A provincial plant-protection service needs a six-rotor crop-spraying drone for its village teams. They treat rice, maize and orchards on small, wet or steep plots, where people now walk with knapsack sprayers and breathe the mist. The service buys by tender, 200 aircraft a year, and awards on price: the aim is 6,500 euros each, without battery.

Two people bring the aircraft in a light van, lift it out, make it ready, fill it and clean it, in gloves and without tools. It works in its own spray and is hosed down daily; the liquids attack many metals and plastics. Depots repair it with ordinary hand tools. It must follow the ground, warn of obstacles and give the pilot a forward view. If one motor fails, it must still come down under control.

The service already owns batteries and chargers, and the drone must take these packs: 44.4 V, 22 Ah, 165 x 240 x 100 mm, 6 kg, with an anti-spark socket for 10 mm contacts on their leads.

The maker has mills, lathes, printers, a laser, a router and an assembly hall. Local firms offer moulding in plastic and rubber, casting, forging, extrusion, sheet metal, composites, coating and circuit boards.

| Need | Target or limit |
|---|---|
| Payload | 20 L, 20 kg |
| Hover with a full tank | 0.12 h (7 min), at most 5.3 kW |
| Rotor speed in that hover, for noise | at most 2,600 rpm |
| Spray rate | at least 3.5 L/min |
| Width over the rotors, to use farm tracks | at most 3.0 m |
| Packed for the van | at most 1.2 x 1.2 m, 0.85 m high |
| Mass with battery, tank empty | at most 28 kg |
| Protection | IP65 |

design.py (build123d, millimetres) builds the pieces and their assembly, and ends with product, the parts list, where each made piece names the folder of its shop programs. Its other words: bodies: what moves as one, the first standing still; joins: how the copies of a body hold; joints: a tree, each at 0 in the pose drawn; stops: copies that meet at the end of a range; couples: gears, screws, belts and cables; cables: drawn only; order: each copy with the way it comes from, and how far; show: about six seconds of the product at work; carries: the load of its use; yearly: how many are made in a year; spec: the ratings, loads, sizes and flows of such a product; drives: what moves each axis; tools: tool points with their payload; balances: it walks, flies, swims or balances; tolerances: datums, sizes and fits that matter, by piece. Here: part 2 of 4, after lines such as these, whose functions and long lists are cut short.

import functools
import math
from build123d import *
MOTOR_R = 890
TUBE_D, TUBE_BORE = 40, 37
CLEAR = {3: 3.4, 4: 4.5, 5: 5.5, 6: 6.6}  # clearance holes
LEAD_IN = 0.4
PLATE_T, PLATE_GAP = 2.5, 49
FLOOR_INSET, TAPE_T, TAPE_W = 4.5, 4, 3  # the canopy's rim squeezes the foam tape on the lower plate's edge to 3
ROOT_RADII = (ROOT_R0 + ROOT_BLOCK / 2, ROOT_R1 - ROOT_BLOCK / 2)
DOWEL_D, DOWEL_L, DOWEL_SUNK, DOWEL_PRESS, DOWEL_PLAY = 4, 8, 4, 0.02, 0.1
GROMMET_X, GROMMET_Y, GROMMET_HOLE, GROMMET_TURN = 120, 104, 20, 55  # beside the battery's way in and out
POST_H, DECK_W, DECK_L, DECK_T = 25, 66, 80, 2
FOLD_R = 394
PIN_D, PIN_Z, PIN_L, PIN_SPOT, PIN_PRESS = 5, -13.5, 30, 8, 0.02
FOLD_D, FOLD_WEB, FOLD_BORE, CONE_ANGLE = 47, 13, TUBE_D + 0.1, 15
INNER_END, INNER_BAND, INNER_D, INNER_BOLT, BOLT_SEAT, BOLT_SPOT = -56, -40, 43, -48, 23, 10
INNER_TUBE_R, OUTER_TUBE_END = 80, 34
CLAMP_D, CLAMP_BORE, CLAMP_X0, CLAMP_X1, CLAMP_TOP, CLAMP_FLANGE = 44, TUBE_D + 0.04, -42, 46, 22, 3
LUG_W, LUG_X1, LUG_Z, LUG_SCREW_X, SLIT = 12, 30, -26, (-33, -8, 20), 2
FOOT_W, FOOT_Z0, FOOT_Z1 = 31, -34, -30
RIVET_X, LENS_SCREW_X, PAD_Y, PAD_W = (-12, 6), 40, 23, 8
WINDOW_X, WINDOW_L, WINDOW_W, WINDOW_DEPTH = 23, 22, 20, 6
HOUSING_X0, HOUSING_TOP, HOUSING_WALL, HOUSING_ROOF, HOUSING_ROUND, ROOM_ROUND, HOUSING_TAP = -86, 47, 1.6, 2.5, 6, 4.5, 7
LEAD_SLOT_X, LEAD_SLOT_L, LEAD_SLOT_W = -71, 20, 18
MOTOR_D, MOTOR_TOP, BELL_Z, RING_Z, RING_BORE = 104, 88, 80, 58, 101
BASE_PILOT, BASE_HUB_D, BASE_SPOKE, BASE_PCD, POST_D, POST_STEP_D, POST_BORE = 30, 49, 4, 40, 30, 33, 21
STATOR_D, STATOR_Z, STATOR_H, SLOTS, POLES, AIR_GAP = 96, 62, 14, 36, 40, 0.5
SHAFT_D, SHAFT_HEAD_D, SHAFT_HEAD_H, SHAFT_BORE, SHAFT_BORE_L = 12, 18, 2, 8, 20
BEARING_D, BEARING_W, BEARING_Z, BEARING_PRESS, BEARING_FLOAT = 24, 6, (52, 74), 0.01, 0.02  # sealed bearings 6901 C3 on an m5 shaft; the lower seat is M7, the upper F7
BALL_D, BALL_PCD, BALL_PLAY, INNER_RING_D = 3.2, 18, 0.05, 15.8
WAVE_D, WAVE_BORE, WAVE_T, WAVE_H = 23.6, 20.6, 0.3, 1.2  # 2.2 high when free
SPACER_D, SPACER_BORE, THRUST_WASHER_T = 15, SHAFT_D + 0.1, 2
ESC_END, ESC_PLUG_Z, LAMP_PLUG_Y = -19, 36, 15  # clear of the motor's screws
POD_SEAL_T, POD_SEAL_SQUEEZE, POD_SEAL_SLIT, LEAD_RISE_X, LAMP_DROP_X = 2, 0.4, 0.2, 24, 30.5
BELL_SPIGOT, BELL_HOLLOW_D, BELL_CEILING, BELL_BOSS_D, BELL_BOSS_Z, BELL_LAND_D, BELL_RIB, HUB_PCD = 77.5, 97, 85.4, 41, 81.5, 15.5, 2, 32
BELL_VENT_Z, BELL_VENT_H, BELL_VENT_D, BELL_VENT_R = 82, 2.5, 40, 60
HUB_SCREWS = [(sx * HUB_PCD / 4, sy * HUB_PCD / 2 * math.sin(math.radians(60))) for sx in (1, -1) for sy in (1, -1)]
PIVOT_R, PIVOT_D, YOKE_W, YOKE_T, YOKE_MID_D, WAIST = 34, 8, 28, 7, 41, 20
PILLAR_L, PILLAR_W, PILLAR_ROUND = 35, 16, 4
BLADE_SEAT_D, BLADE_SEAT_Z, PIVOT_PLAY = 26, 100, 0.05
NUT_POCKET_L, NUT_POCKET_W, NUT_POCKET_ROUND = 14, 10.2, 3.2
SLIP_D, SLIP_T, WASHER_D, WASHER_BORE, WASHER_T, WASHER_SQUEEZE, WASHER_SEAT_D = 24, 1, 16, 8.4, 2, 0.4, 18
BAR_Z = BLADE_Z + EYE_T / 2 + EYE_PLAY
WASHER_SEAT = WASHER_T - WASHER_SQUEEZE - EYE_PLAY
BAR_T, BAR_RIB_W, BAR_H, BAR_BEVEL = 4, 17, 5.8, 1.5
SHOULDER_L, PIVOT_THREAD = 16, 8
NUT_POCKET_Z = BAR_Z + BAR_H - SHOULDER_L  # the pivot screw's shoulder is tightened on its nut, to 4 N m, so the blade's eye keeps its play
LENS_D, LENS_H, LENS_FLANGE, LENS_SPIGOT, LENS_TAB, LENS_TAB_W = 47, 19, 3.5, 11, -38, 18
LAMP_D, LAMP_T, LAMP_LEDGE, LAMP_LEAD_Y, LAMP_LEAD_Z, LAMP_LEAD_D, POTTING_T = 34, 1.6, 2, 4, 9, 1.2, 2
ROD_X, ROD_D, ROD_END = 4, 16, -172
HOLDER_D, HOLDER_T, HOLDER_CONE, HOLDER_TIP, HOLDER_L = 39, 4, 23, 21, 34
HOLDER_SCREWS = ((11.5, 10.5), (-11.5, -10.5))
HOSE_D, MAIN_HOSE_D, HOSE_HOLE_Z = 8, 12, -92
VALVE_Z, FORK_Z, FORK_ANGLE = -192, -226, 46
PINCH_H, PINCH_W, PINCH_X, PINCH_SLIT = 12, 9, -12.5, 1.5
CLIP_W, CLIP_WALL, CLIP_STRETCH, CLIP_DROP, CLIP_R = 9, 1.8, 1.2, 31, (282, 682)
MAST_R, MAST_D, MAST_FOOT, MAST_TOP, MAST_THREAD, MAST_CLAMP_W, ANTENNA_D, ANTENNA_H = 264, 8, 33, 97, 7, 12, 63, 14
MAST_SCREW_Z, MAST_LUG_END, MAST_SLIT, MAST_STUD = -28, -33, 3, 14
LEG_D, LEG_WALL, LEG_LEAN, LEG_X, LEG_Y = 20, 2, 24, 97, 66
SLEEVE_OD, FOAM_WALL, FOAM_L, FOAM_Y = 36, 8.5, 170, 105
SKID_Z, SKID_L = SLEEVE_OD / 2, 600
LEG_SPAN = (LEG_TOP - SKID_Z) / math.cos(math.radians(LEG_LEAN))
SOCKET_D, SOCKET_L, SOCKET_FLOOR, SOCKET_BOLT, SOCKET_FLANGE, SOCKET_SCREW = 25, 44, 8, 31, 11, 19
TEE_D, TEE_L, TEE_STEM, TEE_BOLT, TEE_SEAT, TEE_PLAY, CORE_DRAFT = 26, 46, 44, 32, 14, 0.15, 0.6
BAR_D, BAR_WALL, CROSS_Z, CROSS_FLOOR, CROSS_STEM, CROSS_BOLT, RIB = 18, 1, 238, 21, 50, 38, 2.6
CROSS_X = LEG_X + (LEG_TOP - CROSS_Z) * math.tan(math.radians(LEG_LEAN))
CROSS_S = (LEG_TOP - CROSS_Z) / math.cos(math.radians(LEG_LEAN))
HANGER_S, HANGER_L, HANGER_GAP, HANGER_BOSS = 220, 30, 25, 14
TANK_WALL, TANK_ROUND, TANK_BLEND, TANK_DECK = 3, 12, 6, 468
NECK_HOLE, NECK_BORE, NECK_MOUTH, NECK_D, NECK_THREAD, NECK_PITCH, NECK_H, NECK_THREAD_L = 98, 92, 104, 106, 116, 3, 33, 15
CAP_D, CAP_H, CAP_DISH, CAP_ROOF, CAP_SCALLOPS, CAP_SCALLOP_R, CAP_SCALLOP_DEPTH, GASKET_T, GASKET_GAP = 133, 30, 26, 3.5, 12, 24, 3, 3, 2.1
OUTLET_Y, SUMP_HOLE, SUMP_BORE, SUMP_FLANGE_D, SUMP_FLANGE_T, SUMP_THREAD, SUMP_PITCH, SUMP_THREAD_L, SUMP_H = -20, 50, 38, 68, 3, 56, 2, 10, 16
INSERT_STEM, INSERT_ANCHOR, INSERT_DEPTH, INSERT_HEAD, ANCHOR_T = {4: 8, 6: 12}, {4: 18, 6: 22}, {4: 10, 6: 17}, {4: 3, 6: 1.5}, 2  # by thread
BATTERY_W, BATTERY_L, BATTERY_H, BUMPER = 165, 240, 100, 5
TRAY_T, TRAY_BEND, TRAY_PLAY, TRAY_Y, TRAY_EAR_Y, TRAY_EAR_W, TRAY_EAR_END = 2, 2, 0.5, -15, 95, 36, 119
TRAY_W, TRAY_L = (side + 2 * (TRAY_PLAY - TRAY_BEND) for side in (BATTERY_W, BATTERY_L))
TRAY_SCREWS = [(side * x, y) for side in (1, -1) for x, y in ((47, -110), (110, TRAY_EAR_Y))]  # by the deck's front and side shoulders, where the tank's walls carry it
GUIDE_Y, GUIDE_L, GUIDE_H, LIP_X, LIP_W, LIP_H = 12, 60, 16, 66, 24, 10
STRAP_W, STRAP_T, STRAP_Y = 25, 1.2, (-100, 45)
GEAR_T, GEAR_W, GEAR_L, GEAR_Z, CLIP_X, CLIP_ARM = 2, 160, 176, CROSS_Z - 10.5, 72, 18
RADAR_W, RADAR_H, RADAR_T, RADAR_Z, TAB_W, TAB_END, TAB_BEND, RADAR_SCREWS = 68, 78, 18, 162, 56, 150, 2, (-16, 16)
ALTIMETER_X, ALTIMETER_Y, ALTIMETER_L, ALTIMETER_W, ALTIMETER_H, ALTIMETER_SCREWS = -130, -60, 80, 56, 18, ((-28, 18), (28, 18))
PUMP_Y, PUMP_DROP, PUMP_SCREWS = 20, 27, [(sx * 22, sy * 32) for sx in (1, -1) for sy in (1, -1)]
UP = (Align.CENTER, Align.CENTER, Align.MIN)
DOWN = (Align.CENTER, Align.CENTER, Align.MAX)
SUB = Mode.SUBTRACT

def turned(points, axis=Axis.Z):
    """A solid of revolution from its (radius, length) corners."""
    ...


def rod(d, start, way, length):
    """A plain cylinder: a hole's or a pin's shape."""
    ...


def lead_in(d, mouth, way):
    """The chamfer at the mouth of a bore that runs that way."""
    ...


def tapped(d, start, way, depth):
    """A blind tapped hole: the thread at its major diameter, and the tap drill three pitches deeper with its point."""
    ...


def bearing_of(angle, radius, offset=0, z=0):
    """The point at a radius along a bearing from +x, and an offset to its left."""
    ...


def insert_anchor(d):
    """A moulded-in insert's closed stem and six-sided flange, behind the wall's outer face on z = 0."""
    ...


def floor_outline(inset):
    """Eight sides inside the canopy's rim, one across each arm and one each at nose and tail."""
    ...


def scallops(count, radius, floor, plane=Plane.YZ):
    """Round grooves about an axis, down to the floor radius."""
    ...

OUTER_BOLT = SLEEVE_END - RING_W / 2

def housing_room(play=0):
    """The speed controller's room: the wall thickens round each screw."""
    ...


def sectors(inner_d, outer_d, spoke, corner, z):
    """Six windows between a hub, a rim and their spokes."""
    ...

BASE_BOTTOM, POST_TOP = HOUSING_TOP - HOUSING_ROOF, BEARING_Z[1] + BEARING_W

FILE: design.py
BELL_OUTSIDE = [(RING_BORE / 2 - 0.03 - LEAD_IN, BELL_SPIGOT), (RING_BORE / 2 - 0.03, BELL_SPIGOT + LEAD_IN), (RING_BORE / 2 - 0.03, BELL_Z), (MOTOR_D / 2, BELL_Z), (MOTOR_D / 2, MOTOR_TOP - 3), (MOTOR_D / 2 - 2, MOTOR_TOP - 1), (32, MOTOR_TOP)]


def make_bell():
    """Its six ribs draw air up through the stator and throw it out by the slots in the rim; the land in the middle bears on the upper bearing's inner ring."""
    with BuildPart() as bell:
        add(turned([(0, BELL_SPIGOT), *BELL_OUTSIDE, (0, MOTOR_TOP)]))
        with Locations((0, 0, BELL_SPIGOT)):
            Cylinder(BELL_HOLLOW_D / 2, BELL_BOSS_Z - BELL_SPIGOT, align=UP, mode=SUB)
        add(rod(BELL_LAND_D, (0, 0, POST_TOP), (0, 0, 1), BELL_BOSS_Z - POST_TOP))
        extrude(sectors(BELL_BOSS_D, BELL_HOLLOW_D, BELL_RIB, 5.5, BELL_BOSS_Z), BELL_CEILING - BELL_BOSS_Z, mode=SUB)
        with Locations((0, 0, BELL_VENT_Z)):
            with PolarLocations(BELL_VENT_R, 6):
                Cylinder(BELL_VENT_D / 2, BELL_VENT_H, align=UP, mode=SUB)
        Hole(SHAFT_D / 2)
        add(lead_in(SHAFT_D, (0, 0, MOTOR_TOP), (0, 0, -1)), mode=SUB)
        with Locations(*HUB_SCREWS):
            Hole(4 / 2)
    return bell.part


SHAFT_END, SHAFT_PRESS, SHAFT_TAP, JOURNAL_R = BEARING_Z[0] + 0.3, 0.04, 10, (SHAFT_D + BEARING_PRESS) / 2
SHAFT_OUTSIDE = [(JOURNAL_R - LEAD_IN, SHAFT_END), (JOURNAL_R, SHAFT_END + LEAD_IN), (JOURNAL_R, POST_TOP), ((SHAFT_D + SHAFT_PRESS) / 2, POST_TOP + 0.5), ((SHAFT_D + SHAFT_PRESS) / 2, MOTOR_TOP),
                 (SHAFT_HEAD_D / 2, MOTOR_TOP), (SHAFT_HEAD_D / 2, MOTOR_TOP + SHAFT_HEAD_H - LEAD_IN), (SHAFT_HEAD_D / 2 - LEAD_IN, MOTOR_TOP + SHAFT_HEAD_H)]


def make_motor_shaft():
    """Its head takes the thrust from the bell and centres the yoke. It ends short of the lower bearing's face, so the thrust screw clamps both inner rings."""
    with BuildPart() as shaft:
        add(turned([(0, SHAFT_END), *SHAFT_OUTSIDE, (0, MOTOR_TOP + SHAFT_HEAD_H)]))
        add(tapped(5, (0, 0, SHAFT_END), (0, 0, 1), SHAFT_TAP), mode=SUB)
        add(rod(SHAFT_BORE, (0, 0, MOTOR_TOP + SHAFT_HEAD_H), (0, 0, -1), SHAFT_BORE_L), mode=SUB)
    return shaft.part


SPACER_L = BEARING_Z[1] - BEARING_Z[0] - BEARING_W


def make_bearing_spacer():
    """Between the inner rings: the thrust screw's pull goes through it, and not through the balls."""
    with BuildPart() as spacer:
        Cylinder(SPACER_D / 2, SPACER_L, align=UP)
        Hole(SPACER_BORE / 2)
        add([lead_in(SPACER_BORE, (0, 0, z), (0, 0, way)) for z, way in ((0, 1), (SPACER_L, -1))], mode=SUB)
    return spacer.part


PIVOTS = [(PIVOT_R, 0), (-PIVOT_R, 0)]


def nut_pockets():
    with BuildSketch(Plane.XY.offset(MOTOR_TOP)) as pockets:
        with Locations(*PIVOTS):
            RectangleRounded(NUT_POCKET_L, NUT_POCKET_W, NUT_POCKET_ROUND)
    return pockets.sketch


def make_yoke():
    """Screwed on the bell; its pillar carries the top bar and stops the folded blades. Each pivot's shoulder stands in bar and yoke, over a trapped lock nut."""
    with BuildPart() as yoke:
        with BuildSketch(Plane.XY.offset(MOTOR_TOP)) as outline:
            SlotCenterToCenter(2 * PIVOT_R, BLADE_SEAT_D)
            Circle(YOKE_MID_D / 2)
            fillet(outline.vertices().filter_by(lambda v: abs(v.X) < PIVOT_R - 1 and abs(v.Y) > 1), 8)
        extrude(outline.sketch, YOKE_T)
        with BuildSketch(Plane.XY.offset(MOTOR_TOP + YOKE_T)) as beam:
            Rectangle(2 * PIVOT_R, PILLAR_W)
            with Locations(*PIVOTS):
                Circle(BLADE_SEAT_D / 2)
            fillet(beam.vertices().filter_by(lambda v: abs(abs(v.Y) - PILLAR_W / 2) < 1e-4), 8)
        extrude(beam.sketch, BLADE_SEAT_Z - MOTOR_TOP - YOKE_T)
        with BuildSketch(Plane.XY.offset(BLADE_SEAT_Z)) as pillar:
            RectangleRounded(PILLAR_L, PILLAR_W, PILLAR_ROUND)
            SlotOverall(PILLAR_L - 6, PILLAR_W - 6, mode=SUB)
        extrude(pillar.sketch, BAR_Z - BLADE_SEAT_Z)
        add(rod(SHAFT_HEAD_D + 0.1, (0, 0, MOTOR_TOP), (0, 0, 1), SHAFT_HEAD_H + 0.5), mode=SUB)
        add(lead_in(SHAFT_HEAD_D + 0.1, (0, 0, MOTOR_TOP), (0, 0, 1)), mode=SUB)
        extrude(nut_pockets(), NUT_POCKET_Z - MOTOR_TOP, mode=SUB)
        with Locations(*HUB_SCREWS):
            Hole(CLEAR[4] / 2)
        with Locations(*PIVOTS):
            Hole((PIVOT_D + PIVOT_PLAY) / 2)
        add([lead_in(PIVOT_D + PIVOT_PLAY, (x, y, BLADE_SEAT_Z), (0, 0, -1)) for x, y in PIVOTS], mode=SUB)
    return yoke.part


def make_top_bar():
    """The friction washers lie sunk in its underside, so a blade's eye leans on metal."""
    with BuildPart() as bar:
        with BuildSketch() as outline:
            Rectangle(2 * PIVOT_R, WAIST)
            with Locations(*PIVOTS):
                Circle(YOKE_W / 2)
            fillet(outline.vertices().filter_by(lambda v: abs(abs(v.Y) - WAIST / 2) < 1e-4), 15)
        extrude(outline.sketch, BAR_T)
        with BuildSketch() as rib:
            SlotCenterToCenter(2 * PIVOT_R, BAR_RIB_W)
        extrude(rib.sketch, BAR_H)
        chamfer(bar.edges().group_by(Axis.Z)[-1], BAR_BEVEL)
        with Locations(*PIVOTS):
            Hole((PIVOT_D + PIVOT_PLAY) / 2)
            Cylinder(WASHER_SEAT_D / 2, WASHER_SEAT, align=UP, mode=SUB)
        add([lead_in(PIVOT_D + PIVOT_PLAY, (x, y, BAR_H), (0, 0, -1)) for x, y in PIVOTS], mode=SUB)
    return bar.part


LENS_SKIN = [(TUBE_D / 2 - 0.35, -LENS_SPIGOT), (TUBE_D / 2 - 0.1, 0), (LENS_D / 2, 0), (LENS_D / 2 - 0.2, LENS_FLANGE), (20.2, LENS_FLANGE), (19.2, 11), (16.5, 16), (11, LENS_H), (0, LENS_H)]
LENS_ROOM = [(0, LENS_H - 2.2), (10.4, LENS_H - 2.2), (14.7, 14.4), (16, 10.6), (16.3, LAMP_LEDGE), (LAMP_D / 2 + 0.15, LAMP_LEDGE), (LAMP_D / 2 + 0.4, -LENS_SPIGOT)]


def lens_body():
    """Along z, outward; the tab hangs toward -y and guards the pod when the arm is folded."""
    with BuildPart() as lens:
        add(turned([(0, -LENS_SPIGOT), *LENS_SKIN]))
        with BuildSketch() as tab:
            Polygon((-LENS_TAB_W / 2 - 4, -18), (-LENS_TAB_W / 2, LENS_TAB), (LENS_TAB_W / 2, LENS_TAB), (LENS_TAB_W / 2 + 4, -18), align=None)
            fillet(tab.vertices().group_by(Axis.Y)[0], 3)
        extrude(tab.sketch, LENS_FLANGE, taper=3)
    return lens.part


def lens_room():
    return turned([*LENS_ROOM, (0, -LENS_SPIGOT)])


def make_lens():
    with BuildPart() as lens:
        add(lens_body())
        add(lens_room(), mode=SUB)
        add(rod(3.2, (-30, 0, LENS_SCREW_X - CLAMP_X1), (1, 0, 0), 60), mode=SUB)
    return lens.part


def make_lamp_board():
    with BuildPart() as board:
        Cylinder(LAMP_D / 2, LAMP_T, align=UP)
    return board.part


def make_lamp_potting():
    """Poured into the upright lens, over the board's back and its solder joints."""
    with BuildPart() as potting:
        Cylinder(LAMP_D / 2 + 0.15, POTTING_T, align=DOWN)
        with Locations((LAMP_LEAD_Y, LAMP_LEAD_Z), (-LAMP_LEAD_Y, LAMP_LEAD_Z)):
            Hole(LAMP_LEAD_D / 2 + 0.02)
    return potting.part


def holder_body():
    with BuildPart() as holder:
        add(turned([(0, 0), (HOLDER_D / 2, 0), (HOLDER_D / 2 - 0.1, -HOLDER_T), (HOLDER_CONE / 2, -HOLDER_T), (HOLDER_TIP / 2, -HOLDER_L), (0, -HOLDER_L)]))
        fillet(holder.edges().filter_by(GeomType.CIRCLE).filter_by(lambda e: abs(e.radius - HOLDER_CONE / 2) < 1e-4), 1)
    return holder.part


def make_rod_holder():
    with BuildPart() as holder:
        add(holder_body())
        add(turned([(0, 0), (ROD_D / 2 - 2, 0), (ROD_D / 2 - 1.9, -2), (ROD_D / 2 + 0.03, -2), (ROD_D / 2 + 0.35, LEAD_IN - HOLDER_L), (ROD_D / 2 + 0.35 + LEAD_IN, -HOLDER_L), (0, -HOLDER_L)]), mode=SUB)
        add([turned([(0, 0), (CLEAR[3] / 2, 0), (CLEAR[3] / 2 + 0.05, -HOLDER_T), (0, -HOLDER_T)]).moved(Pos(x, y)) for x, y in HOLDER_SCREWS], mode=SUB)
    return holder.part


def make_hose_clip():
    """A soft ring along z, drawn unstretched; it grips the tube, and the hose runs through its eye toward -y."""
    with BuildPart() as clip:
        with BuildSketch() as outline:
            Circle(TUBE_D / 2 + CLIP_WALL)
            Rectangle(3, CLIP_DROP, align=(Align.CENTER, Align.MAX))
            with Locations((0, -CLIP_DROP)):
                Circle(HOSE_D / 2 + CLIP_WALL)
                Circle(HOSE_D / 2 + 0.1, mode=SUB)
            Circle((TUBE_D - CLIP_STRETCH) / 2, mode=SUB)
        extrude(outline.sketch, CLIP_W / 2, both=True, taper=0.6)
    return clip.part


def make_mast_clamp():
    with BuildPart() as clamp:
        with BuildSketch(Plane.YZ) as outline:
            Circle(CLAMP_D / 2)
            Rectangle(LUG_W, MAST_FOOT, align=(Align.CENTER, Align.MIN))
            Rectangle(LUG_W, -MAST_LUG_END, align=(Align.CENTER, Align.MAX))
            fillet(outline.vertices().filter_by(lambda v: abs(abs(v.X) - LUG_W / 2) < 1e-4 and abs(Vector(v).length - CLAMP_D / 2) < 1e-4), 3.2)
            Circle(CLAMP_BORE / 2, mode=SUB)
            Rectangle(MAST_SLIT, 40, align=(Align.CENTER, Align.MAX), mode=SUB)
        extrude(outline.sketch, MAST_CLAMP_W / 2, both=True)
        add(lead_in(CLAMP_BORE, (MAST_CLAMP_W / 2, 0, 0), (-1, 0, 0)), mode=SUB)
        add(tapped(5, (0, 0, MAST_FOOT), (0, 0, -1), MAST_THREAD + 1), mode=SUB)
        add([rod(CLEAR[3], (0, 0, MAST_SCREW_Z), (0, -1, 0), LUG_W / 2), rod(3, (0, 0, MAST_SCREW_Z), (0, 1, 0), LUG_W / 2)], mode=SUB)
    return clamp.part


MAST_SHOULDER = MAST_FOOT + MAST_STUD - MAST_THREAD
MAST_L = MAST_TOP - MAST_SHOULDER


def mast_end(length):
    """An M5 stud with its relief."""
    return [(1.8, length), (2.5, length - 0.7), (2.5, 1.5), (1.9, 1.5), (1.9, 0), (MAST_D / 2, 0)]


def make_mast():
    """The antenna is locked on its head. It is turned in the clamp until the compass faces the nose, and the jam nut keeps it so."""
    with BuildPart() as mast:
        add(turned([(0, -MAST_STUD), *[(r, -z) for r, z in mast_end(MAST_STUD)], *[(r, MAST_L + z) for r, z in reversed(mast_end(MAST_THREAD))], (0, MAST_L + MAST_THREAD)]))
    return mast.part


# ---- Landing gear. In a leg's pieces z runs up the leg and x outward.
def make_leg_socket():
    """Its top is cut level, to lie under the lower plate."""
    level = Vector(math.sin(math.radians(LEG_LEAN)), 0, math.cos(math.radians(LEG_LEAN)))
    with BuildPart() as socket:
        with BuildSketch(Plane.XY.offset(-SOCKET_FLANGE)) as flange:
            RectangleRounded(SOCKET_D, 2 * SOCKET_SCREW + 14, 7)
        extrude(flange.sketch, 2 * SOCKET_FLANGE)
        split(bisect_by=Plane((0, 0, 0), z_dir=level), keep=Keep.BOTTOM)
        add(rod(SOCKET_D, (0, 0, -SOCKET_FLANGE), (0, 0, -1), SOCKET_L - SOCKET_FLANGE))
        add(rod(LEG_D + 0.1, (0, 0, -SOCKET_FLOOR), (0, 0, -1), SOCKET_L), mode=SUB)
        add(lead_in(LEG_D + 0.1, (0, 0, -SOCKET_L), (0, 0, 1)), mode=SUB)
        add(rod(4.2, (0, -20, -SOCKET_BOLT), (0, 1, 0), 40), mode=SUB)
        add([rod(5, Vector(0, end * SOCKET_SCREW, 0) + level, -level, 18) for end in (1, -1)], mode=SUB)
    return socket.part


def tube(d, wall, length, holes=()):
    """Along z from 0; holes: (diameter, z, direction), right through."""
    with BuildPart() as piece:
        Cylinder(d / 2, length, align=UP)
        Hole(d / 2 - wall)
        for hole, z, way in holes:
            add(rod(hole, Vector(0, 0, z) - Vector(way) * d, way, 2 * d), mode=SUB)
    return piece.part


ACROSS, ALONG = (1, 0, 0), (0, 1, 0)
LEG_FOOT = LEG_SPAN - TEE_D / 2
LEG_L = LEG_FOOT - SOCKET_FLOOR
LEG_HOLES = [(4.2, LEG_FOOT - SOCKET_BOLT, ALONG), (CLEAR[6], LEG_FOOT - HANGER_S, ACROSS), (4.2, LEG_FOOT - CROSS_S, ALONG), (4.2, TEE_BOLT - TEE_D / 2, ACROSS)]
SKID_HOLES = [(4.2, SKID_L / 2 + y, ACROSS) for y in (LEG_Y, -LEG_Y)]
CROSS_L = 2 * (CROSS_X - CROSS_FLOOR)
CROSS_HOLES = [(4.2, z, ALONG) for z in (CROSS_BOLT - CROSS_FLOOR, CROSS_L - CROSS_BOLT + CROSS_FLOOR)]


def make_leg():
    return tube(LEG_D, LEG_WALL, LEG_L, LEG_HOLES)


def make_skid():
    return tube(LEG_D, LEG_WALL, SKID_L, SKID_HOLES)


def make_cross_bar():
    return tube(BAR_D, BAR_WALL, CROSS_L, CROSS_HOLES)


def make_skid_sleeve():
    return tube(SLEEVE_OD, FOAM_WALL, FOAM_L)


def core_pin(d, start, way, length):
    """A drafted bore that widens from its start to a lead-in at its mouth."""
    radius = (d + TEE_PLAY) / 2
    mouth = radius + length * math.tan(math.radians(CORE_DRAFT))
    return Plane(start, z_dir=way).location * turned([(0, 0), (radius, 0), (mouth, length - LEAD_IN), (mouth + LEAD_IN, length), (0, length)])


def seat_pair(at, way, d=9):
    """A drafted boss each way, for a bolt's head and nut."""
    return [Solid.make_cone(d / 2 + 0.7, d / 2, TEE_SEAT, Plane(at, z_dir=Vector(way) * side)) for side in (1, -1)]


def sleeve_bores(run, length):
    """A leg's or skid's bore, formed by a slide from each end."""
    return [core_pin(LEG_D, (0, 0, 0), Vector(run) * side, length / 2) for side in (1, -1)]


def skid_tee_parts():
    """The solid body, the bores that its three slides form, and its bolt holes. The leg's bore ends on the wall of the skid's."""
    sleeve = rod(TEE_D, (0, -TEE_L / 2, 0), ALONG, TEE_L)
    with BuildPart() as body:
        add([sleeve, rod(TEE_D - 0.4, (0, 0, 0), (0, 0, 1), TEE_STEM), *seat_pair((0, 0, 0), ACROSS), *seat_pair((0, 0, TEE_BOLT), ACROSS)])
    return body.part, [*sleeve_bores(ALONG, TEE_L), core_pin(LEG_D, (0, 0, 4), (0, 0, 1), TEE_STEM - 4) - sleeve], [rod(4.2, (-20, 0, z), ACROSS, 40) for z in (0, TEE_BOLT)]


INWARD = (-math.cos(math.radians(LEG_LEAN)), 0, math.sin(math.radians(LEG_LEAN)))


def cross_tee_parts():
    """A sleeve on the leg with a level spigot for the cross bar, cored out from both sides between its ribs."""
    level, stem = Plane((0, 0, 0), x_dir=INWARD, z_dir=ALONG), BAR_D / 2 - BAR_WALL - TEE_PLAY
    with BuildPart() as spigot:
        add(Plane((0, 0, 0), z_dir=INWARD).location * turned([(0, 0), (BAR_D / 2, 0), (BAR_D / 2, CROSS_FLOOR), (stem, CROSS_FLOOR), (stem, CROSS_STEM - 2 * LEAD_IN), (stem - 2 * LEAD_IN, CROSS_STEM), (0, CROSS_STEM)]))
        with BuildSketch(level.offset(RIB / 2)) as pockets:
            with Locations((5, 0)):
                Rectangle(CROSS_STEM, BAR_D + 4, align=(Align.MIN, Align.CENTER))
            with Locations((CROSS_FLOOR, 0)):
                Rectangle(RIB + 1, BAR_D + 4, mode=SUB)
            with Locations((CROSS_BOLT, 0)):
                Circle(4.5, mode=SUB)
            Rectangle(3 * CROSS_STEM, RIB, mode=SUB)
        for face in pockets.sketch.faces():
            pocket = Solid.extrude_taper(face, Vector(ALONG) * (BAR_D / 2), -1)
            add([pocket, pocket.mirror(Plane.XZ)], mode=SUB)
    with BuildPart() as body:
        Cylinder(TEE_D / 2, TEE_L)
        add([spigot.part, *seat_pair((0, 0, 0), ALONG)])
    return body.part, sleeve_bores((0, 0, 1), TEE_L), [rod(4.2, Vector(INWARD) * at - Vector(0, 20, 0), ALONG, 40) for at in (0, CROSS_BOLT)]


def bored(body, bores, holes):
    with BuildPart() as piece:
        add(body)
        for cut in (*bores, *holes):
            add(cut, mode=SUB)
    return piece.part


def make_skid_tee():
    return bored(*skid_tee_parts())


def make_cross_tee():
    return bored(*cross_tee_parts())


def hanger_parts():
    """A sleeve on the leg with a ribbed boss that reaches the tank's insert."""
    reach = HANGER_GAP - INSERT_HEAD[6]
    with BuildPart() as body:
        Cylinder(TEE_D / 2, HANGER_L)
        add(Solid.make_cone(HANGER_BOSS / 2 + 0.5, HANGER_BOSS / 2, reach, Plane((0, 0, 0), z_dir=(-1, 0, 0))))
        add(Solid.make_cone(6.7, 6, TEE_SEAT, Plane((0, 0, 0), z_dir=ACROSS)))
        with BuildSketch(Plane.YZ) as rib:
            Rectangle(3.6, HANGER_L - 1)
        extrude(rib.sketch, -reach, taper=1)
    return body.part, sleeve_bores((0, 0, 1), HANGER_L), [core_pin(CLEAR[6] - 2 * TEE_PLAY, (0, 0, 0), (side, 0, 0), reach + 1) for side in (1, -1)]


def make_tank_hanger():
    return bored(*hanger_parts())


# ---- On the tank
NECK_OUTSIDE = [(NECK_HOLE / 2 - 0.3, -TANK_WALL), (NECK_HOLE / 2 - 0.3, 0), (NECK_D / 2, 0), (NECK_D / 2, NECK_H - NECK_THREAD_L - 5), (NECK_THREAD / 2, NECK_H - NECK_THREAD_L), (NECK_THREAD / 2, NECK_H - 2), (NECK_THREAD / 2 - 2, NECK_H)]
NECK_INSIDE = [(NECK_MOUTH / 2, NECK_H), (NECK_MOUTH / 2, NECK_H - NECK_THREAD_L + 2), (NECK_BORE / 2, 2), (NECK_BORE / 2, -TANK_WALL)]


def make_filler_neck():
    with BuildPart() as neck:
        add(turned(NECK_OUTSIDE + NECK_INSIDE))
    return neck.part


SUMP_RELIEF_R = SUMP_THREAD / 2 - 1.5
SUMP_OUTSIDE = [(SUMP_HOLE / 2 - 0.3, TANK_WALL), (SUMP_HOLE / 2 - 0.3, 0), (SUMP_FLANGE_D / 2, 0), (SUMP_FLANGE_D / 2, -SUMP_FLANGE_T), (SUMP_RELIEF_R, -SUMP_FLANGE_T), (SUMP_RELIEF_R, SUMP_THREAD_L - SUMP_H),
                (SUMP_THREAD / 2, SUMP_THREAD_L - SUMP_H), (SUMP_THREAD / 2, 1.5 - SUMP_H), (SUMP_RELIEF_R, -SUMP_H)]


def make_sump_boss():
    """Welded under the floor and flush inside, so the tank runs empty; the outlet screws on from below."""
    with BuildPart() as boss:
        add(turned([*SUMP_OUTSIDE, (SUMP_BORE / 2, -SUMP_H), (SUMP_BORE / 2, TANK_WALL)]))
    return boss.part


CAP_RING_D, CAP_RING_W, CAP_RING_DEPTH = 114, 2, 0.5
CAP_DEPTH, CAP_RELIEF, CAP_SKIRT, CAP_SKIRT_D, CAP_ROUND, CAP_DISH_DEPTH, VENT_D = CAP_H - CAP_ROOF, 5, 8, 122, 5, 1, 6


def make_filler_cap():
    """From its mouth at z = 0; the gasket sits in the thread's relief, and the breather in the middle hole."""
    with BuildPart() as cap:
        Cylinder(CAP_D / 2, CAP_H, align=UP)
        fillet(cap.edges().sort_by(Axis.Z)[-1], CAP_ROUND)
        Cylinder(NECK_THREAD / 2, CAP_DEPTH, align=UP, mode=SUB)
        Cylinder(CAP_SKIRT_D / 2, CAP_SKIRT, align=UP, mode=SUB)
        add(rod(NECK_THREAD + 1, (0, 0, CAP_DEPTH), (0, 0, -1), CAP_RELIEF), mode=SUB)
        extrude(scallops(CAP_SCALLOPS, CAP_SCALLOP_R, CAP_D / 2 - CAP_SCALLOP_DEPTH, Plane.XY), CAP_H, mode=SUB)
        add(rod(CAP_DISH, (0, 0, CAP_H), (0, 0, -1), CAP_DISH_DEPTH), mode=SUB)
        add(Pos(0, 0, CAP_H - CAP_RING_DEPTH) * tube(CAP_RING_D + CAP_RING_W, CAP_RING_W, CAP_RING_DEPTH), mode=SUB)
        Hole(VENT_D / 2)
    return cap.part


def make_cap_gasket():
    """Closed-cell EPDM foam, which a hand squeezes by 30%."""
    return tube(NECK_THREAD + 1, 9, GASKET_T)


# Each upstand's place on the floor's edge, with x outward, its width and its height: a guide each side, and a lip before and behind each lower bumper
TRAY_UPSTANDS = [(Pos(side * TRAY_W / 2, GUIDE_Y) * Rot(0, 0, 90 - 90 * side), GUIDE_L, GUIDE_H) for side in (1, -1)]
TRAY_UPSTANDS += [(Pos(side * LIP_X, end * TRAY_L / 2) * Rot(0, 0, 90 * end), LIP_W, LIP_H) for end in (1, -1) for side in (1, -1)]


def tray_outline():
    """The floor with its two ears, as wide as the battery under the straps, and slotted to let it cool."""
    with BuildSketch() as tray:
        RectangleRounded(TRAY_W, TRAY_L, TRAY_T)
        with Locations((0, TRAY_EAR_Y)):
            RectangleRounded(2 * TRAY_EAR_END, TRAY_EAR_W, 8)
        with Locations(*[(0, y - TRAY_Y) for y in STRAP_Y]):
            Rectangle(BATTERY_W, STRAP_W + 2)
        with Locations((0, -47), (0, 1), (0, 49)):
            SlotOverall(100, 36, mode=SUB)
        with Locations(*TRAY_SCREWS):
            Circle(CLEAR[5] / 2, mode=SUB)
    return tray.sketch


def upstand(width, height):
    """A flange bent up from the tray's edge, toward +x."""
    with BuildPart() as flange:
        with BuildSketch(Plane.XZ) as section:
            with Locations((0, TRAY_T + TRAY_BEND)):
                Circle(TRAY_BEND + TRAY_T)
                Circle(TRAY_BEND, mode=SUB)
                Rectangle(10, 10, align=(Align.MIN, Align.MAX), mode=Mode.INTERSECT)
            with Locations((TRAY_BEND, TRAY_T + TRAY_BEND)):
                Rectangle(TRAY_T, height - TRAY_T - TRAY_BEND, align=(Align.MIN, Align.MIN))
        extrude(section.sketch, width / 2, both=True)
    return flange.part


def make_battery_tray():
    """The battery is slid in over the rear lips and drops between the six upstands."""
    with BuildPart() as tray:
        extrude(tray_outline(), TRAY_T)
        add([place * upstand(width, height) for place, width, height in TRAY_UPSTANDS])
    return tray.part


P_CLIPS = [(sx * CLIP_X, sy * (LEG_Y - CLIP_ARM)) for sx in (1, -1) for sy in (1, -1)]
GEAR_FRONT = -GEAR_L / 2
TAB_FACE = GEAR_FRONT - TAB_BEND - GEAR_T


def gear_outline():
    """The level part: pump in the middle, a wing for the terrain radar, and a relief each side of the tab."""
    with BuildSketch() as plate:
        with Locations((0, GEAR_FRONT)):
            Rectangle(GEAR_W, GEAR_L - 18, align=(Align.CENTER, Align.MIN))
            Rectangle(ALTIMETER_L / 2 - ALTIMETER_X, ALTIMETER_W, align=(Align.MAX, Align.MIN))
        fillet(plate.vertices(), 6)
        with Locations((TAB_W / 2 + 1.5, GEAR_FRONT), (-TAB_W / 2 - 1.5, GEAR_FRONT)):
            SlotOverall(8, 3, rotation=90, mode=SUB)
        with Locations((0, -48)):
            SlotOverall(100, 36, mode=SUB)
        with Locations((0, PUMP_Y), (55, 8), (-55, 8)):
            SlotOverall(58, 28, rotation=90, mode=SUB)
        with Locations(*P_CLIPS, *[(x, PUMP_Y + y) for x, y in PUMP_SCREWS]):
            Circle(CLEAR[4] / 2, mode=SUB)
        with Locations(*[(ALTIMETER_X + x, ALTIMETER_Y + y) for x, y in ALTIMETER_SCREWS]):
            Circle(CLEAR[3] / 2, mode=SUB)
    return plate.sketch


def make_gear_plate():
    """Its top lies on z = 0; the tab carries the obstacle radar."""
    drop = TAB_END - GEAR_Z
    with BuildPart() as plate:
        extrude(gear_outline(), -GEAR_T)
        with BuildSketch(Plane.YZ) as bend:
            with Locations((GEAR_FRONT, -GEAR_T - TAB_BEND)):
                Circle(TAB_BEND + GEAR_T)
                Circle(TAB_BEND, mode=SUB)
                Rectangle(10, 10, align=(Align.MAX, Align.MIN), mode=Mode.INTERSECT)
            with Locations((TAB_FACE, drop)):
                Rectangle(GEAR_T, -drop - GEAR_T - TAB_BEND, align=(Align.MIN, Align.MIN))
        extrude(bend.sketch, TAB_W / 2, both=True)
        add([rod(CLEAR[3], (x, TAB_FACE, RADAR_Z - GEAR_Z), ALONG, GEAR_T) for x in RADAR_SCREWS], mode=SUB)
    return plate.part


# ---- Standard parts
def key_socket(across, top, depth):
    with BuildSketch(Plane.XY.offset(top)) as hexagon:
        RegularPolygon(across / 2, 6, major_radius=False)
    return Solid.extrude(hexagon.sketch.face(), (0, 0, -depth))


def make_cap_screw(d, length):
    """ISO 4762."""
    head, key = {3: (5.5, 2.5), 4: (7, 3), 5: (8.5, 4), 6: (10, 5)}[d]
    with BuildPart() as screw:
        add(turned([(0, -length), (d / 2, -length), (d / 2, 0), (head / 2, 0), (head / 2, 0.9 * d), (0.45 * head, d), (0, d)]))
        add(key_socket(key, d, 0.55 * d), mode=SUB)
    return screw.part


def make_button_screw(d, length):
    """ISO 7380."""
    head, key = {3: (5.7, 2), 4: (7.6, 2.5), 5: (9.5, 3)}[d]
    with BuildPart() as screw:
        add(turned([(0, -length), (d / 2, -length), (d / 2, 0), (head / 2, 0), (head / 2, 0.08 * d), (0.42 * head, 0.3 * d), (0.24 * head, 0.55 * d), (0, 0.55 * d)]))
        add(key_socket(key, 0.55 * d, 0.35 * d), mode=SUB)
    return screw.part


def make_lock_nut(d):
    """ISO 10511."""
    across, flats, height = {4: (7, 3.2, 5), 6: (10, 5.2, 7)}[d]
    with BuildPart() as nut:
        add(key_socket(across, flats, flats))
        add(turned([(0, flats), (0.47 * across, flats), (0.4 * across, height), (0, height)]))
        Hole(d / 2)
    return nut.part


def make_jam_nut():
    """ISO 4032 M5."""
    with BuildPart() as nut:
        add(key_socket(8, 4.7, 4.7))
        Hole(5 / 2)
    return nut.part


def make_dowel():
    """ISO 2338."""
    with BuildPart() as dowel:
        Cylinder(DOWEL_D / 2, DOWEL_L, align=UP)
        chamfer(dowel.edges().filter_by(GeomType.CIRCLE), LEAD_IN)
    return dowel.part


def make_o_ring(bore, cord):
    with BuildPart() as ring:
        Torus((bore + cord) / 2, cord / 2)
    return ring.part


def make_outer_ring():
    """With its seals, and its balls drawn as one hoop."""
    with BuildPart() as ring:
        Cylinder(BEARING_D / 2, BEARING_W, align=UP)
        Hole(INNER_RING_D / 2 + 2 * BALL_PLAY)
        with Locations((0, 0, BEARING_W / 2)):
            Torus(BALL_PCD / 2, BALL_D / 2)
    return ring.part


def make_inner_ring():
    with BuildPart() as ring:
        Cylinder(INNER_RING_D / 2, BEARING_W, align=UP)
        Hole(SHAFT_D / 2)
        with Locations((0, 0, BEARING_W / 2)):
            Torus(BALL_PCD / 2, BALL_D / 2 + BALL_PLAY, mode=SUB)
    return ring.part

def make_wave_washer():
    """Three waves, at their working height."""
    wave = (WAVE_H - WAVE_T) / 2
    rims = [Edge.make_spline([bearing_of(angle, d / 2, z=wave + wave * math.cos(math.radians(3 * angle))) for angle in range(0, 360, 10)], periodic=True) for d in (WAVE_BORE, WAVE_D)]
    with BuildPart() as washer:
        extrude(Face.make_surface_from_curves(*rims), WAVE_T, dir=(0, 0, 1))
    return washer.part


def make_blade_screw():
    with BuildPart() as screw:
        add(turned([(0, -SHOULDER_L - PIVOT_THREAD), (3, -SHOULDER_L - PIVOT_THREAD), (3, -SHOULDER_L), (PIVOT_D / 2, -SHOULDER_L), (PIVOT_D / 2, 0), (6.5, 0), (6.5, 1), (5.5, 3), (3.5, 4), (0, 4)]))
        add(key_socket(4, 4, 3), mode=SUB)
    return screw.part


def make_fold_pin():
    """ISO 8734."""
    with BuildPart() as pin:
        add(turned([(0, 0), (PIN_D / 2 - 0.2, 0), (PIN_D / 2, 0.8), (PIN_D / 2, PIN_L), (0, PIN_L)]))
        fillet(pin.edges().sort_by(Axis.Z)[-1], 0.4)
    return pin.part


def make_rivet():
    """As set: the shank has swelled in its hole, and the tail has bulged inside the tube."""
    grip = PAD_Y - TUBE_BORE / 2 + 0.1
    with BuildPart() as rivet:
        add(turned([(1, 1.3), (2.2, 1), (3.15, 0.45), (3.15, 0), (1.55, 0), (1.55, -grip), (2.1, -grip - 0.3), (2.1, -grip - 1.6), (1.5, -grip - 2.6), (1, -grip - 2.6)]))
    return rivet.part


def make_insert(d):
    """Its collar stands on the wall's outer face, on z = 0, and takes the screw's pull."""
    with BuildPart() as insert:
        add(insert_anchor(d))
        Cylinder(INSERT_STEM[d] / 2 + 2, INSERT_HEAD[d], align=UP)
        add(rod(d, (0, 0, 2 - INSERT_DEPTH[d]), (0, 0, 1), 2 * INSERT_DEPTH[d]), mode=SUB)
    return insert.part


def make_standoff():
    with BuildPart() as standoff:
        add(key_socket(5.5, POST_H, POST_H))
        Hole(3 / 2)
    return standoff.part


GROMMET_FLANGE, GROMMET_FLANGE_T, GROMMET_BORE = 23, 2, 15


def make_grommet():
    with BuildPart() as grommet:
        with Locations((0, 0, GROMMET_FLANGE_T / 2), (0, 0, -PLATE_T - GROMMET_FLANGE_T / 2)):
            Cylinder(GROMMET_FLANGE / 2, GROMMET_FLANGE_T)
        fillet(grommet.edges(), 0.4 * GROMMET_FLANGE_T)
        Cylinder(GROMMET_HOLE / 2, PLATE_T, align=DOWN)
        Hole(GROMMET_BORE / 2)
        fillet(grommet.edges().filter_by(GeomType.CIRCLE).filter_by(lambda e: abs(e.radius - GROMMET_BORE / 2) < 0.01), 0.2 * GROMMET_FLANGE_T)
    return grommet.part


TIE_W, TIE_T, TIE_HEAD, TIE_BUNDLES = 4.8, 1.3, (8, 5.6, 7.9), (14.6, 11.8)


def make_cable_tie(bundle):
    """Drawn tight round leads along z, its head on z = 0."""
    with BuildPart() as tie:
        with Locations((0, 0, TIE_HEAD[2] / 2)):
            Cylinder(bundle / 2 + TIE_T, TIE_W)
            with Locations((0, bundle / 2)):
                Box(*TIE_HEAD, align=(Align.CENTER, Align.MIN, Align.CENTER))
        Hole(bundle / 2)
    return tie.part


def make_rim_tape():
    """As sold, before the canopy squeezes it."""
    with BuildPart() as tape:
        extrude(floor_outline(FLOOR_INSET - TAPE_T), -TAPE_W)
        extrude(floor_outline(FLOOR_INSET), -TAPE_W, mode=SUB)
    return tape.part


def make_breather():
    """Buttoned into the cap from its dish at z = 0. Its lips let air in as the pump draws, and shut against a splash; they are drawn open."""
    roof = CAP_DISH_DEPTH - CAP_ROOF
    with BuildPart() as breather:
        add(turned([(2, 1), (5.5, 1), (5.5, 0), (VENT_D / 2 + 0.2, 0), (VENT_D / 2 + 0.2, roof), (VENT_D / 2 + 0.8, roof), (2.8, roof - 3), (2.6, -13), (2, -13)]))
    return breather.part


def make_skid_plug():
    stem = LEG_D / 2 - LEG_WALL + 0.4  # unsqueezed
    with BuildPart() as plug:
        add(turned([(0, 4), (LEG_D / 2 - 2, 4), (LEG_D / 2, 2), (LEG_D / 2, 0), (stem, 0), (stem, -11), (stem - 1, -12), (5.5, -12), (5.5, 1.5), (0, 1.5)]))
    return plug.part


def make_p_clip():
    """Round a bar along x; its tab reaches toward +y."""
    outside = CROSS_Z - GEAR_Z
    with BuildPart() as clip:
        with BuildSketch(Plane.YZ) as band:
            Circle(outside)
            with Locations((0, -outside)):
                Rectangle(CLIP_ARM + 6, 2, align=(Align.MIN, Align.MIN))
            Circle(BAR_D / 2, mode=SUB)
        extrude(band.sketch, 6, both=True)
        with Locations((0, CLIP_ARM)):
            Hole(CLEAR[4] / 2)
    return clip.part


# ---- Bought units
INNER_TUBE_L = FOLD_R - FOLD_WEB - INNER_TUBE_R
OUTER_TUBE_L = MOTOR_R + OUTER_TUBE_END - FOLD_R - FOLD_WEB


def make_inner_tube():
    return tube(TUBE_D, (TUBE_D - TUBE_BORE) / 2, INNER_TUBE_L, [(4.2, radius - INNER_TUBE_R, ALONG) for radius in (ROOT_RADII[1], FOLD_R + INNER_BOLT)])


def make_outer_tube():
    """Its end covers the pod clamp's slit, and is notched under the window."""
    motor = OUTER_TUBE_L - OUTER_TUBE_END
    with BuildPart() as piece:
        add(tube(TUBE_D, (TUBE_D - TUBE_BORE) / 2, OUTER_TUBE_L, [(4.2, OUTER_BOLT - FOLD_WEB, ALONG), *[(3.1, motor + x, ALONG) for x in RIVET_X]]))
        with BuildSketch(Plane.YZ) as notch:
            with Locations((0, OUTER_TUBE_L)):
                RectangleRounded(WINDOW_W, 2 * WINDOW_L, 5)
        extrude(notch.sketch, -TUBE_D, mode=SUB)
    return piece.part


def make_nozzle_rod():
    """The hose enters by the slot on the hub's side and runs down inside."""
    with BuildPart() as piece:
        add(tube(ROD_D, 1, FOOT_Z0 - 2 - ROD_END))
        with BuildSketch(Plane.YZ) as slot:
            with Locations((0, HOSE_HOLE_Z - ROD_END)):
                SlotOverall(30, HOSE_D + 1.5, rotation=90)
        extrude(slot.sketch, -ROD_D, mode=SUB)
    return piece.part


TOOTH_W, YOKE_R, COIL_R = 3, 37, 46


def make_stator():
    """36 laminated teeth on a spoked carrier."""
    with BuildPart() as stator:
        with BuildSketch(Plane.XY.offset(STATOR_Z)) as lamination:
            Circle(STATOR_D / 2)
            with PolarLocations(YOKE_R, SLOTS, start_angle=180 / SLOTS):
                half = math.tan(math.pi / SLOTS)
                Polygon((0, YOKE_R * half - TOOTH_W / 2), (0, TOOTH_W / 2 - YOKE_R * half), (12, TOOTH_W / 2 - (YOKE_R + 12) * half), (12, (YOKE_R + 12) * half - TOOTH_W / 2), align=None, mode=SUB)
            Circle(POST_D / 2 + 0.02, mode=SUB)
        extrude(lamination.sketch, STATOR_H)
        extrude(sectors(POST_D + 7, 2 * YOKE_R - 7, 4, 2, STATOR_Z), STATOR_H, mode=SUB)
    return stator.part


def make_winding():
    """A coil round each tooth."""
    with BuildPart() as coil:
        with BuildSketch(Plane.YZ.offset(YOKE_R + 0.5)) as turn:
            with Locations((0, STATOR_Z + STATOR_H / 2)):
                SlotOverall(STATOR_H + 6.8, 6.8, rotation=90)
                Rectangle(TOOTH_W + 0.1, STATOR_H, mode=SUB)
        extrude(turn.sketch, COIL_R - YOKE_R - 0.5)
    with BuildPart() as winding:
        with PolarLocations(0, SLOTS):
            add(coil.part)
    return winding.part


def make_magnet_ring():
    with BuildPart() as ring:
        add(Pos(0, 0, RING_Z) * tube(MOTOR_D, (MOTOR_D - RING_BORE) / 2, BELL_Z - RING_Z))
        with Locations((0, 0, STATOR_Z)):
            with PolarLocations(STATOR_D / 2 + AIR_GAP, POLES):
                Box(2.2, 6.2, STATOR_H, align=(Align.MIN, Align.CENTER, Align.MIN))
    return ring.part


ESC_BOARD_Z = CLAMP_TOP + 5
ESC_PLUG, LAMP_PLUG = (Pos(ESC_END, y, ESC_PLUG_Z) * Plane.YZ.location for y in (0, LAMP_PLUG_Y))


def make_speed_controller():
    """A potted board with its capacitors, and a heat spreader that touches the housing's roof. Bedded in sealant, it shuts the housing's underside and the phase leads' slot."""
    floor = CLAMP_TOP + POD_SEAL_T - POD_SEAL_SQUEEZE
    with BuildPart() as esc:
        extrude(Plane.XY.offset(floor) * housing_room(0.1), ESC_BOARD_Z - floor, dir=(0, 0, 1))
        split(bisect_by=Plane.YZ.offset(ESC_END), keep=Keep.BOTTOM)
        with Locations((ESC_END - 18, 0, ESC_BOARD_Z)):
            Box(36, 40, BASE_BOTTOM - ESC_BOARD_Z, align=UP)
        add([rod(10, (HOUSING_X0 + 5, y, ESC_BOARD_Z + 4.5), ACROSS, 24) for y in (-15, 15)])
        with BuildSketch(Plane.XY.offset(ESC_BOARD_Z)) as outlet:
            with Locations((LEAD_SLOT_X, 0)):
                RectangleRounded(LEAD_SLOT_L - 0.2, LEAD_SLOT_W - 0.2, 4.9)
        extrude(outlet.sketch, HOUSING_TOP - ESC_BOARD_Z)
        add([place * socket_room(*size[:2]) for place, size in ((ESC_PLUG, XT90), (LAMP_PLUG, LAMP_PLUG_SIZE))], mode=SUB)
    return esc.part


FORKS = [Pos(0, 0, FORK_Z) * Rot(side * FORK_ANGLE, 0, 0) for side in (1, -1)]
VALVE_FACE, BRANCH_L, BRANCH_D = 21, 33, 18
PINCH_SCREW = Vector(PINCH_X, 0, ROD_END + PINCH_H - 4)


def make_nozzle_body():
    """Slit collar, inlet stem, drip valve toward +x, union nut and two branches. With the collar slack it draws off the rod with its hose, and the inlet's release ring is in reach."""
    with BuildPart() as body:
        add(turned([(0, ROD_END + 14), (ROD_D / 2 - 1.03, ROD_END + 14), (ROD_D / 2 - 1.03, ROD_END), (10.5, ROD_END), (10.5, VALVE_Z + 12), (12, VALVE_Z + 10), (12, VALVE_Z - 12), (14, VALVE_Z - 13), (14, FORK_Z + 8), (12, FORK_Z + 7), (12, FORK_Z - 4), (6, FORK_Z - 10), (0, FORK_Z - 10)]))
        with Locations((0, 0, FORK_Z + 9)):
            with PolarLocations(14, 8, start_angle=22.5):
                Box(2.5, 3, 11, align=UP)
        with BuildSketch(Plane.XY.offset(ROD_END)) as collar:
            Circle(10.5)
            with Locations((PINCH_X, 0)):
                Rectangle(8, PINCH_W)
            Circle(ROD_D / 2 + 0.03, mode=SUB)
            Rectangle(20, PINCH_SLIT, align=(Align.MAX, Align.CENTER), mode=SUB)
        extrude(collar.sketch, PINCH_H)
        add([rod(d, PINCH_SCREW, (0, side, 0), PINCH_W / 2) for d, side in ((CLEAR[3], -1), (3, 1))], mode=SUB)
        add(rod(22, (0, 0, VALVE_Z), ACROSS, VALVE_FACE))
        add([fork * rod(BRANCH_D, (0, 0, 0), (0, 0, -1), BRANCH_L) for fork in FORKS])
        add([rod(HOSE_D, (0, 0, ROD_END + 14), (0, 0, -1), 10), rod(5, (0, 0, ROD_END + 14), (0, 0, -1), ROD_END + 10 - VALVE_Z), rod(4, (-1, 0, VALVE_Z + 6.5), ACROSS, VALVE_FACE + 1),
             rod(4, (-1, 0, VALVE_Z - 1), ACROSS, VALVE_FACE + 1), rod(5, (0, 0, VALVE_Z + 1.5), (0, 0, -1), VALVE_Z + 3.5 - FORK_Z)], mode=SUB)
        for fork in FORKS:
            add(fork * rod(4.5, (0, 0, 0), (0, 0, -1), BRANCH_L), mode=SUB)
    return body.part


def make_valve_cap():
    """Along z from the valve's face; its sprung stem keeps the diaphragm on its seat until the pump runs."""
    with BuildPart() as cap:
        add(turned([(0, 22), (3, 22), (3, 15), (12, 14), (15, 11), (15, -7), (11, -7), (11, 1.5), (9, 1.5), (9, 9), (3.5, 9), (3.5, 1.5), (0, 1.5)]))
        with Locations((0, 0, -7)):
            with PolarLocations(15, 8):
                Box(3.5, 3, 17, align=UP)
    return cap.part


def make_nozzle_cap():
    """A bayonet cap with two wings, from the branch's end at z = 0."""
    with BuildPart() as cap:
        add(turned([(BRANCH_D / 2, 13), (13.5, 13), (13.5, -2), (11, -9), (4.5, -9), (4.5, -2), (BRANCH_D / 2, -2)]))
        with Locations((0, 0, -7)):
            with PolarLocations(14.5, 2, start_angle=90):
                Box(6, 3, 15, align=UP)
    return cap.part


def make_spray_tip():
    with BuildPart() as tip:
        add(turned([(2, 0), (BRANCH_D / 2, 0), (BRANCH_D / 2, -2), (4.5, -2), (4.5, -11), (0.6, -11), (0.6, -9), (2, -7)]))
        with Locations((0, 0, -11)):
            Box(10, 1.6, 2, mode=SUB)
    return tip.part


def push_in(hose, start, way, length):
    """One arm of a push-in fitting, with its release collar."""
    body, collar = hose / 2 + 3, hose / 2 + 1.5
    return Plane(start, z_dir=way).location * turned([(0, 0), (body, 0), (body, length - 4), (collar, length - 4), (collar, length - 1.5), (body, length - 1.5), (body, length), (0, length)])


def make_hose_connector():
    with BuildPart() as connector:
        add([push_in(HOSE_D, (0, 0, 0), (side, 0, 0), 20) for side in (1, -1)])
        add(rod(HOSE_D, (-20, 0, 0), ACROSS, 40), mode=SUB)
    return connector.part


def make_hose_tee():
    """The pump's hose comes in from -y."""
    with BuildPart() as tee:
        Box(15, 15, 15)
        add([push_in(HOSE_D, Vector(way) * 7.5, way, 16.5) for way in ((1, 0, 0), (-1, 0, 0), (0, -1, 0))])
        for d, start, way, length in ((HOSE_D, (-24, 0, 0), ACROSS, 48), (HOSE_D, (0, -24, 0), ALONG, 18), (6.5, (0, -7, 0), ALONG, 7)):
            add(rod(d, start, way, length), mode=SUB)
    return tee.part


BRANCH_PITCH = 15


def make_hose_branch():
    """One hose in from below, three out above."""
    with BuildPart() as branch:
        with BuildSketch() as gallery:
            SlotCenterToCenter(2 * BRANCH_PITCH, HOSE_D + 6.5, rotation=90)
        extrude(gallery.sketch, 6, both=True)
        add([push_in(HOSE_D, (0, 0, 0), (0, 0, -1), 22), *(push_in(HOSE_D, (0, y, 0), (0, 0, 1), 22) for y in (-BRANCH_PITCH, 0, BRANCH_PITCH))])
        add([rod(HOSE_D, (0, 0, 0), (0, 0, -1), 22), *(rod(HOSE_D, (0, y, 0), (0, 0, 1), 22) for y in (-BRANCH_PITCH, 0, BRANCH_PITCH))], mode=SUB)
        add(rod(6, (0, -BRANCH_PITCH, 0), ALONG, 2 * BRANCH_PITCH), mode=SUB)
    return branch.part


OUTLET_DROP, OUTLET_REACH, OUTLET_NUT_D, OUTLET_FLOOR, OUTLET_BORE, STRAINER_D, STRAINER_H = 29, 76, 64, 4, 10, 30, 17
OUTLET_RING, OUTLET_CORD, OUTLET_GROOVE_W, OUTLET_GROOVE = 42, 2.5, 3.4, 2
COCK_X, COCK_D, COCK_L, METER_X, METER_L, METER_D = 46, 16, 24, 114, 56, 32


def make_tank_outlet():
    """Screws on the sump boss by hand and brings its strainer out with it; the 100-mesh gauze over the cage's windows is left undrawn."""
    with BuildPart() as outlet:
        with Locations((0, 0, -SUMP_H - OUTLET_FLOOR)):
            Cylinder(OUTLET_NUT_D / 2, OUTLET_FLOOR + SUMP_THREAD_L, align=UP)
            with PolarLocations(OUTLET_NUT_D / 2, 12, start_angle=15):
                Box(3, 3, OUTLET_FLOOR + SUMP_THREAD_L, align=UP)
            Cylinder(10, OUTLET_DROP + 9 - SUMP_H - OUTLET_FLOOR, align=DOWN)
        with Locations((0, 0, -SUMP_H)):
            Cylinder(SUMP_THREAD / 2, SUMP_THREAD_L, align=UP, mode=SUB)
            Cylinder(STRAINER_D / 2, STRAINER_H, align=UP)
            Cylinder(STRAINER_D / 2 - 2, STRAINER_H - 2, align=UP, mode=SUB)
            with PolarLocations(STRAINER_D / 2, 8):
                Box(8, 8, STRAINER_H - 2, align=UP, mode=SUB)
        add(Pos(0, 0, -SUMP_H - OUTLET_GROOVE) * tube(OUTLET_RING + OUTLET_CORD + OUTLET_GROOVE_W, OUTLET_GROOVE_W, OUTLET_GROOVE), mode=SUB)
        add([push_in(MAIN_HOSE_D, (0, 0, -OUTLET_DROP), ACROSS, OUTLET_REACH), rod(COCK_D + 6, (COCK_X, -COCK_L / 2, -OUTLET_DROP), ALONG, COCK_L)])
        for d, start, way, length in ((MAIN_HOSE_D, (0, 0, -SUMP_H), (0, 0, -1), OUTLET_DROP + 6 - SUMP_H), (OUTLET_BORE, (0, 0, -OUTLET_DROP), ACROSS, OUTLET_REACH),
                                      (MAIN_HOSE_D, (OUTLET_REACH, 0, -OUTLET_DROP), (-1, 0, 0), 18), (COCK_D, (COCK_X, -COCK_L / 2, -OUTLET_DROP), ALONG, COCK_L)):
            add(rod(d, start, way, length), mode=SUB)
    return outlet.part


def make_outlet_cock():
    """A plug along y with a wing, drawn open; a quarter turn shuts it."""
    with BuildPart() as cock:
        add(rod(COCK_D - 0.06, (0, -COCK_L / 2, 0), ALONG, COCK_L))
        add([rod(COCK_D + 4, (0, side * COCK_L / 2, 0), (0, side, 0), 2) for side in (1, -1)])
        with Locations((0, COCK_L / 2 + 2, 0)):
            Box(22, 12, 4, align=(Align.CENTER, Align.MIN, Align.CENTER))
        add(rod(OUTLET_BORE, (-COCK_D, 0, 0), ACROSS, 2 * COCK_D), mode=SUB)
    return cock.part


UNIT_PLUG_D, UNIT_PLUG_L, UNIT_NOSE_D, UNIT_NOSE_L = 10, 22, 8, 6  # 8 mm snap-in circular connector
PUMP_PLUG_D, PUMP_NOSE_D = 12, 10  # a size larger, so that the battery's voltage fits no sensor's socket


def unit_socket(nose=UNIT_NOSE_D):
    """The room for a circular plug's keyed nose, behind the socket's mouth on z = 0."""
    with BuildPart() as room:
        Cylinder(nose / 2, UNIT_NOSE_L, align=DOWN)
        split(bisect_by=Plane.YZ.offset(nose / 2 - 0.8), keep=Keep.BOTTOM)
    return room.part


def make_unit_plug(d=UNIT_PLUG_D, nose=UNIT_NOSE_D):
    with BuildPart() as plug:
        add(turned([(0, 0), (d / 2, 0), (d / 2, UNIT_PLUG_L - 8), (3.5, UNIT_PLUG_L), (0, UNIT_PLUG_L)]))
        add(unit_socket(nose + PLUG_GRIP))
    return plug.part


METER_SOCKET = Plane((0, -METER_D / 2 - 1, 0), z_dir=(0, -1, 0)).location


def make_flow_meter():
    with BuildPart() as meter:
        add([push_in(MAIN_HOSE_D, (0, 0, 0), (side, 0, 0), METER_L / 2) for side in (1, -1)])
        Cylinder(METER_D / 2, 24)
        add(METER_SOCKET * rod(UNIT_PLUG_D + 2, (0, 0, 0), (0, 0, -1), UNIT_NOSE_L))
        add([rod(MAIN_HOSE_D, (-METER_L / 2, 0, 0), ACROSS, METER_L), METER_SOCKET * unit_socket()], mode=SUB)
    return meter.part


PUMP_SOCKET = Plane((-61, 0, -PUMP_DROP - 12), z_dir=(-1, 0, 0)).location
PUMP_INLET_X, PUMP_OUTLET_X, PUMP_OUTLET_Y = 62, 36, 38


def make_pump():
    """123 x 76 x 52, its feet up on z = 0: motor case toward -x, crank case, diaphragm head with both ports."""
    with BuildPart() as pump:
        Box(56, 76, 6, align=DOWN)
        add(rod(46, (-61, 0, -PUMP_DROP), ACROSS, 56))
        with BuildSketch(Plane.YZ.offset(-8)) as head:
            with Locations((0, -PUMP_DROP)):
                RectangleRounded(50, 50, 8)
        extrude(head.sketch, 54)
        add([push_in(MAIN_HOSE_D, (40, 0, -PUMP_DROP), ACROSS, PUMP_INLET_X - 40), push_in(HOSE_D, (PUMP_OUTLET_X, 20, -PUMP_DROP), ALONG, PUMP_OUTLET_Y - 20)])
        for d, x, way, length in ((38, -54, ACROSS, 68), (8, -59, ACROSS, 6), (MAIN_HOSE_D, PUMP_OUTLET_X - 7, ACROSS, 40), (HOSE_D, PUMP_OUTLET_X, ALONG, 40)):
            add(rod(d, (x, 0, -PUMP_DROP), way, length), mode=SUB)
        add([rod(4, (x, y, 0), (0, 0, -1), 6) for x, y in PUMP_SCREWS], mode=SUB)
        add([PUMP_SOCKET * unit_socket(PUMP_NOSE_D), PUMP_SOCKET * rod(5, (0, 0, 0), (0, 0, -1), 8)], mode=SUB)
    return pump.part


def make_pump_rotor():
    """Along x, with the eccentric that works the diaphragm."""
    with BuildPart() as rotor:
        add(turned([(0, -58.9), (3.97, -58.9), (3.97, -50), (17, -50), (17, -16), (3.97, -16), (3.97, 0), (0, 0)], Axis.X))
        add(rod(20, (0, 1.5, 0), ACROSS, 10))
    return rotor.part


def cased(length, width, height, corner, sockets=0):
    """A cased module standing on z = 0, with a row of sockets in each end."""
    with BuildPart() as case:
        with BuildSketch() as outline:
            RectangleRounded(length, width, corner)
        extrude(outline.sketch, height)
        chamfer(case.edges().group_by(Axis.Z)[-1], 1)
        if sockets:
            with Locations((0, 0, height / 2)):
                with GridLocations(6, width, sockets, 2):
                    Box(4.5, 8, 7, mode=SUB)
    return case.part


CONTROLLER, PAD_T = (46, 72, 18), 3
MODULES = {"Receiver": ((0, -120), (52, 38, 13)), "Power module": ((0, 120), (54, 39, 14)), "CAN hub": ((-102, -66), (28, 40, 11))}


def make_damping_pad():
    with BuildPart() as pad:
        Box(CONTROLLER[0] - 6, CONTROLLER[1] - 10, PAD_T, align=UP)
    return pad.part


RADAR_BOSS = 13  # on its back, under the tab
RADAR_SOCKET = Plane((-RADAR_BOSS / 2, -24, -RADAR_BOSS / 2), z_dir=(-1, 0, 0)).location
ALTIMETER_SOCKET = Plane((-ALTIMETER_L / 2, -14, ALTIMETER_H / 2), z_dir=(-1, 0, 0)).location
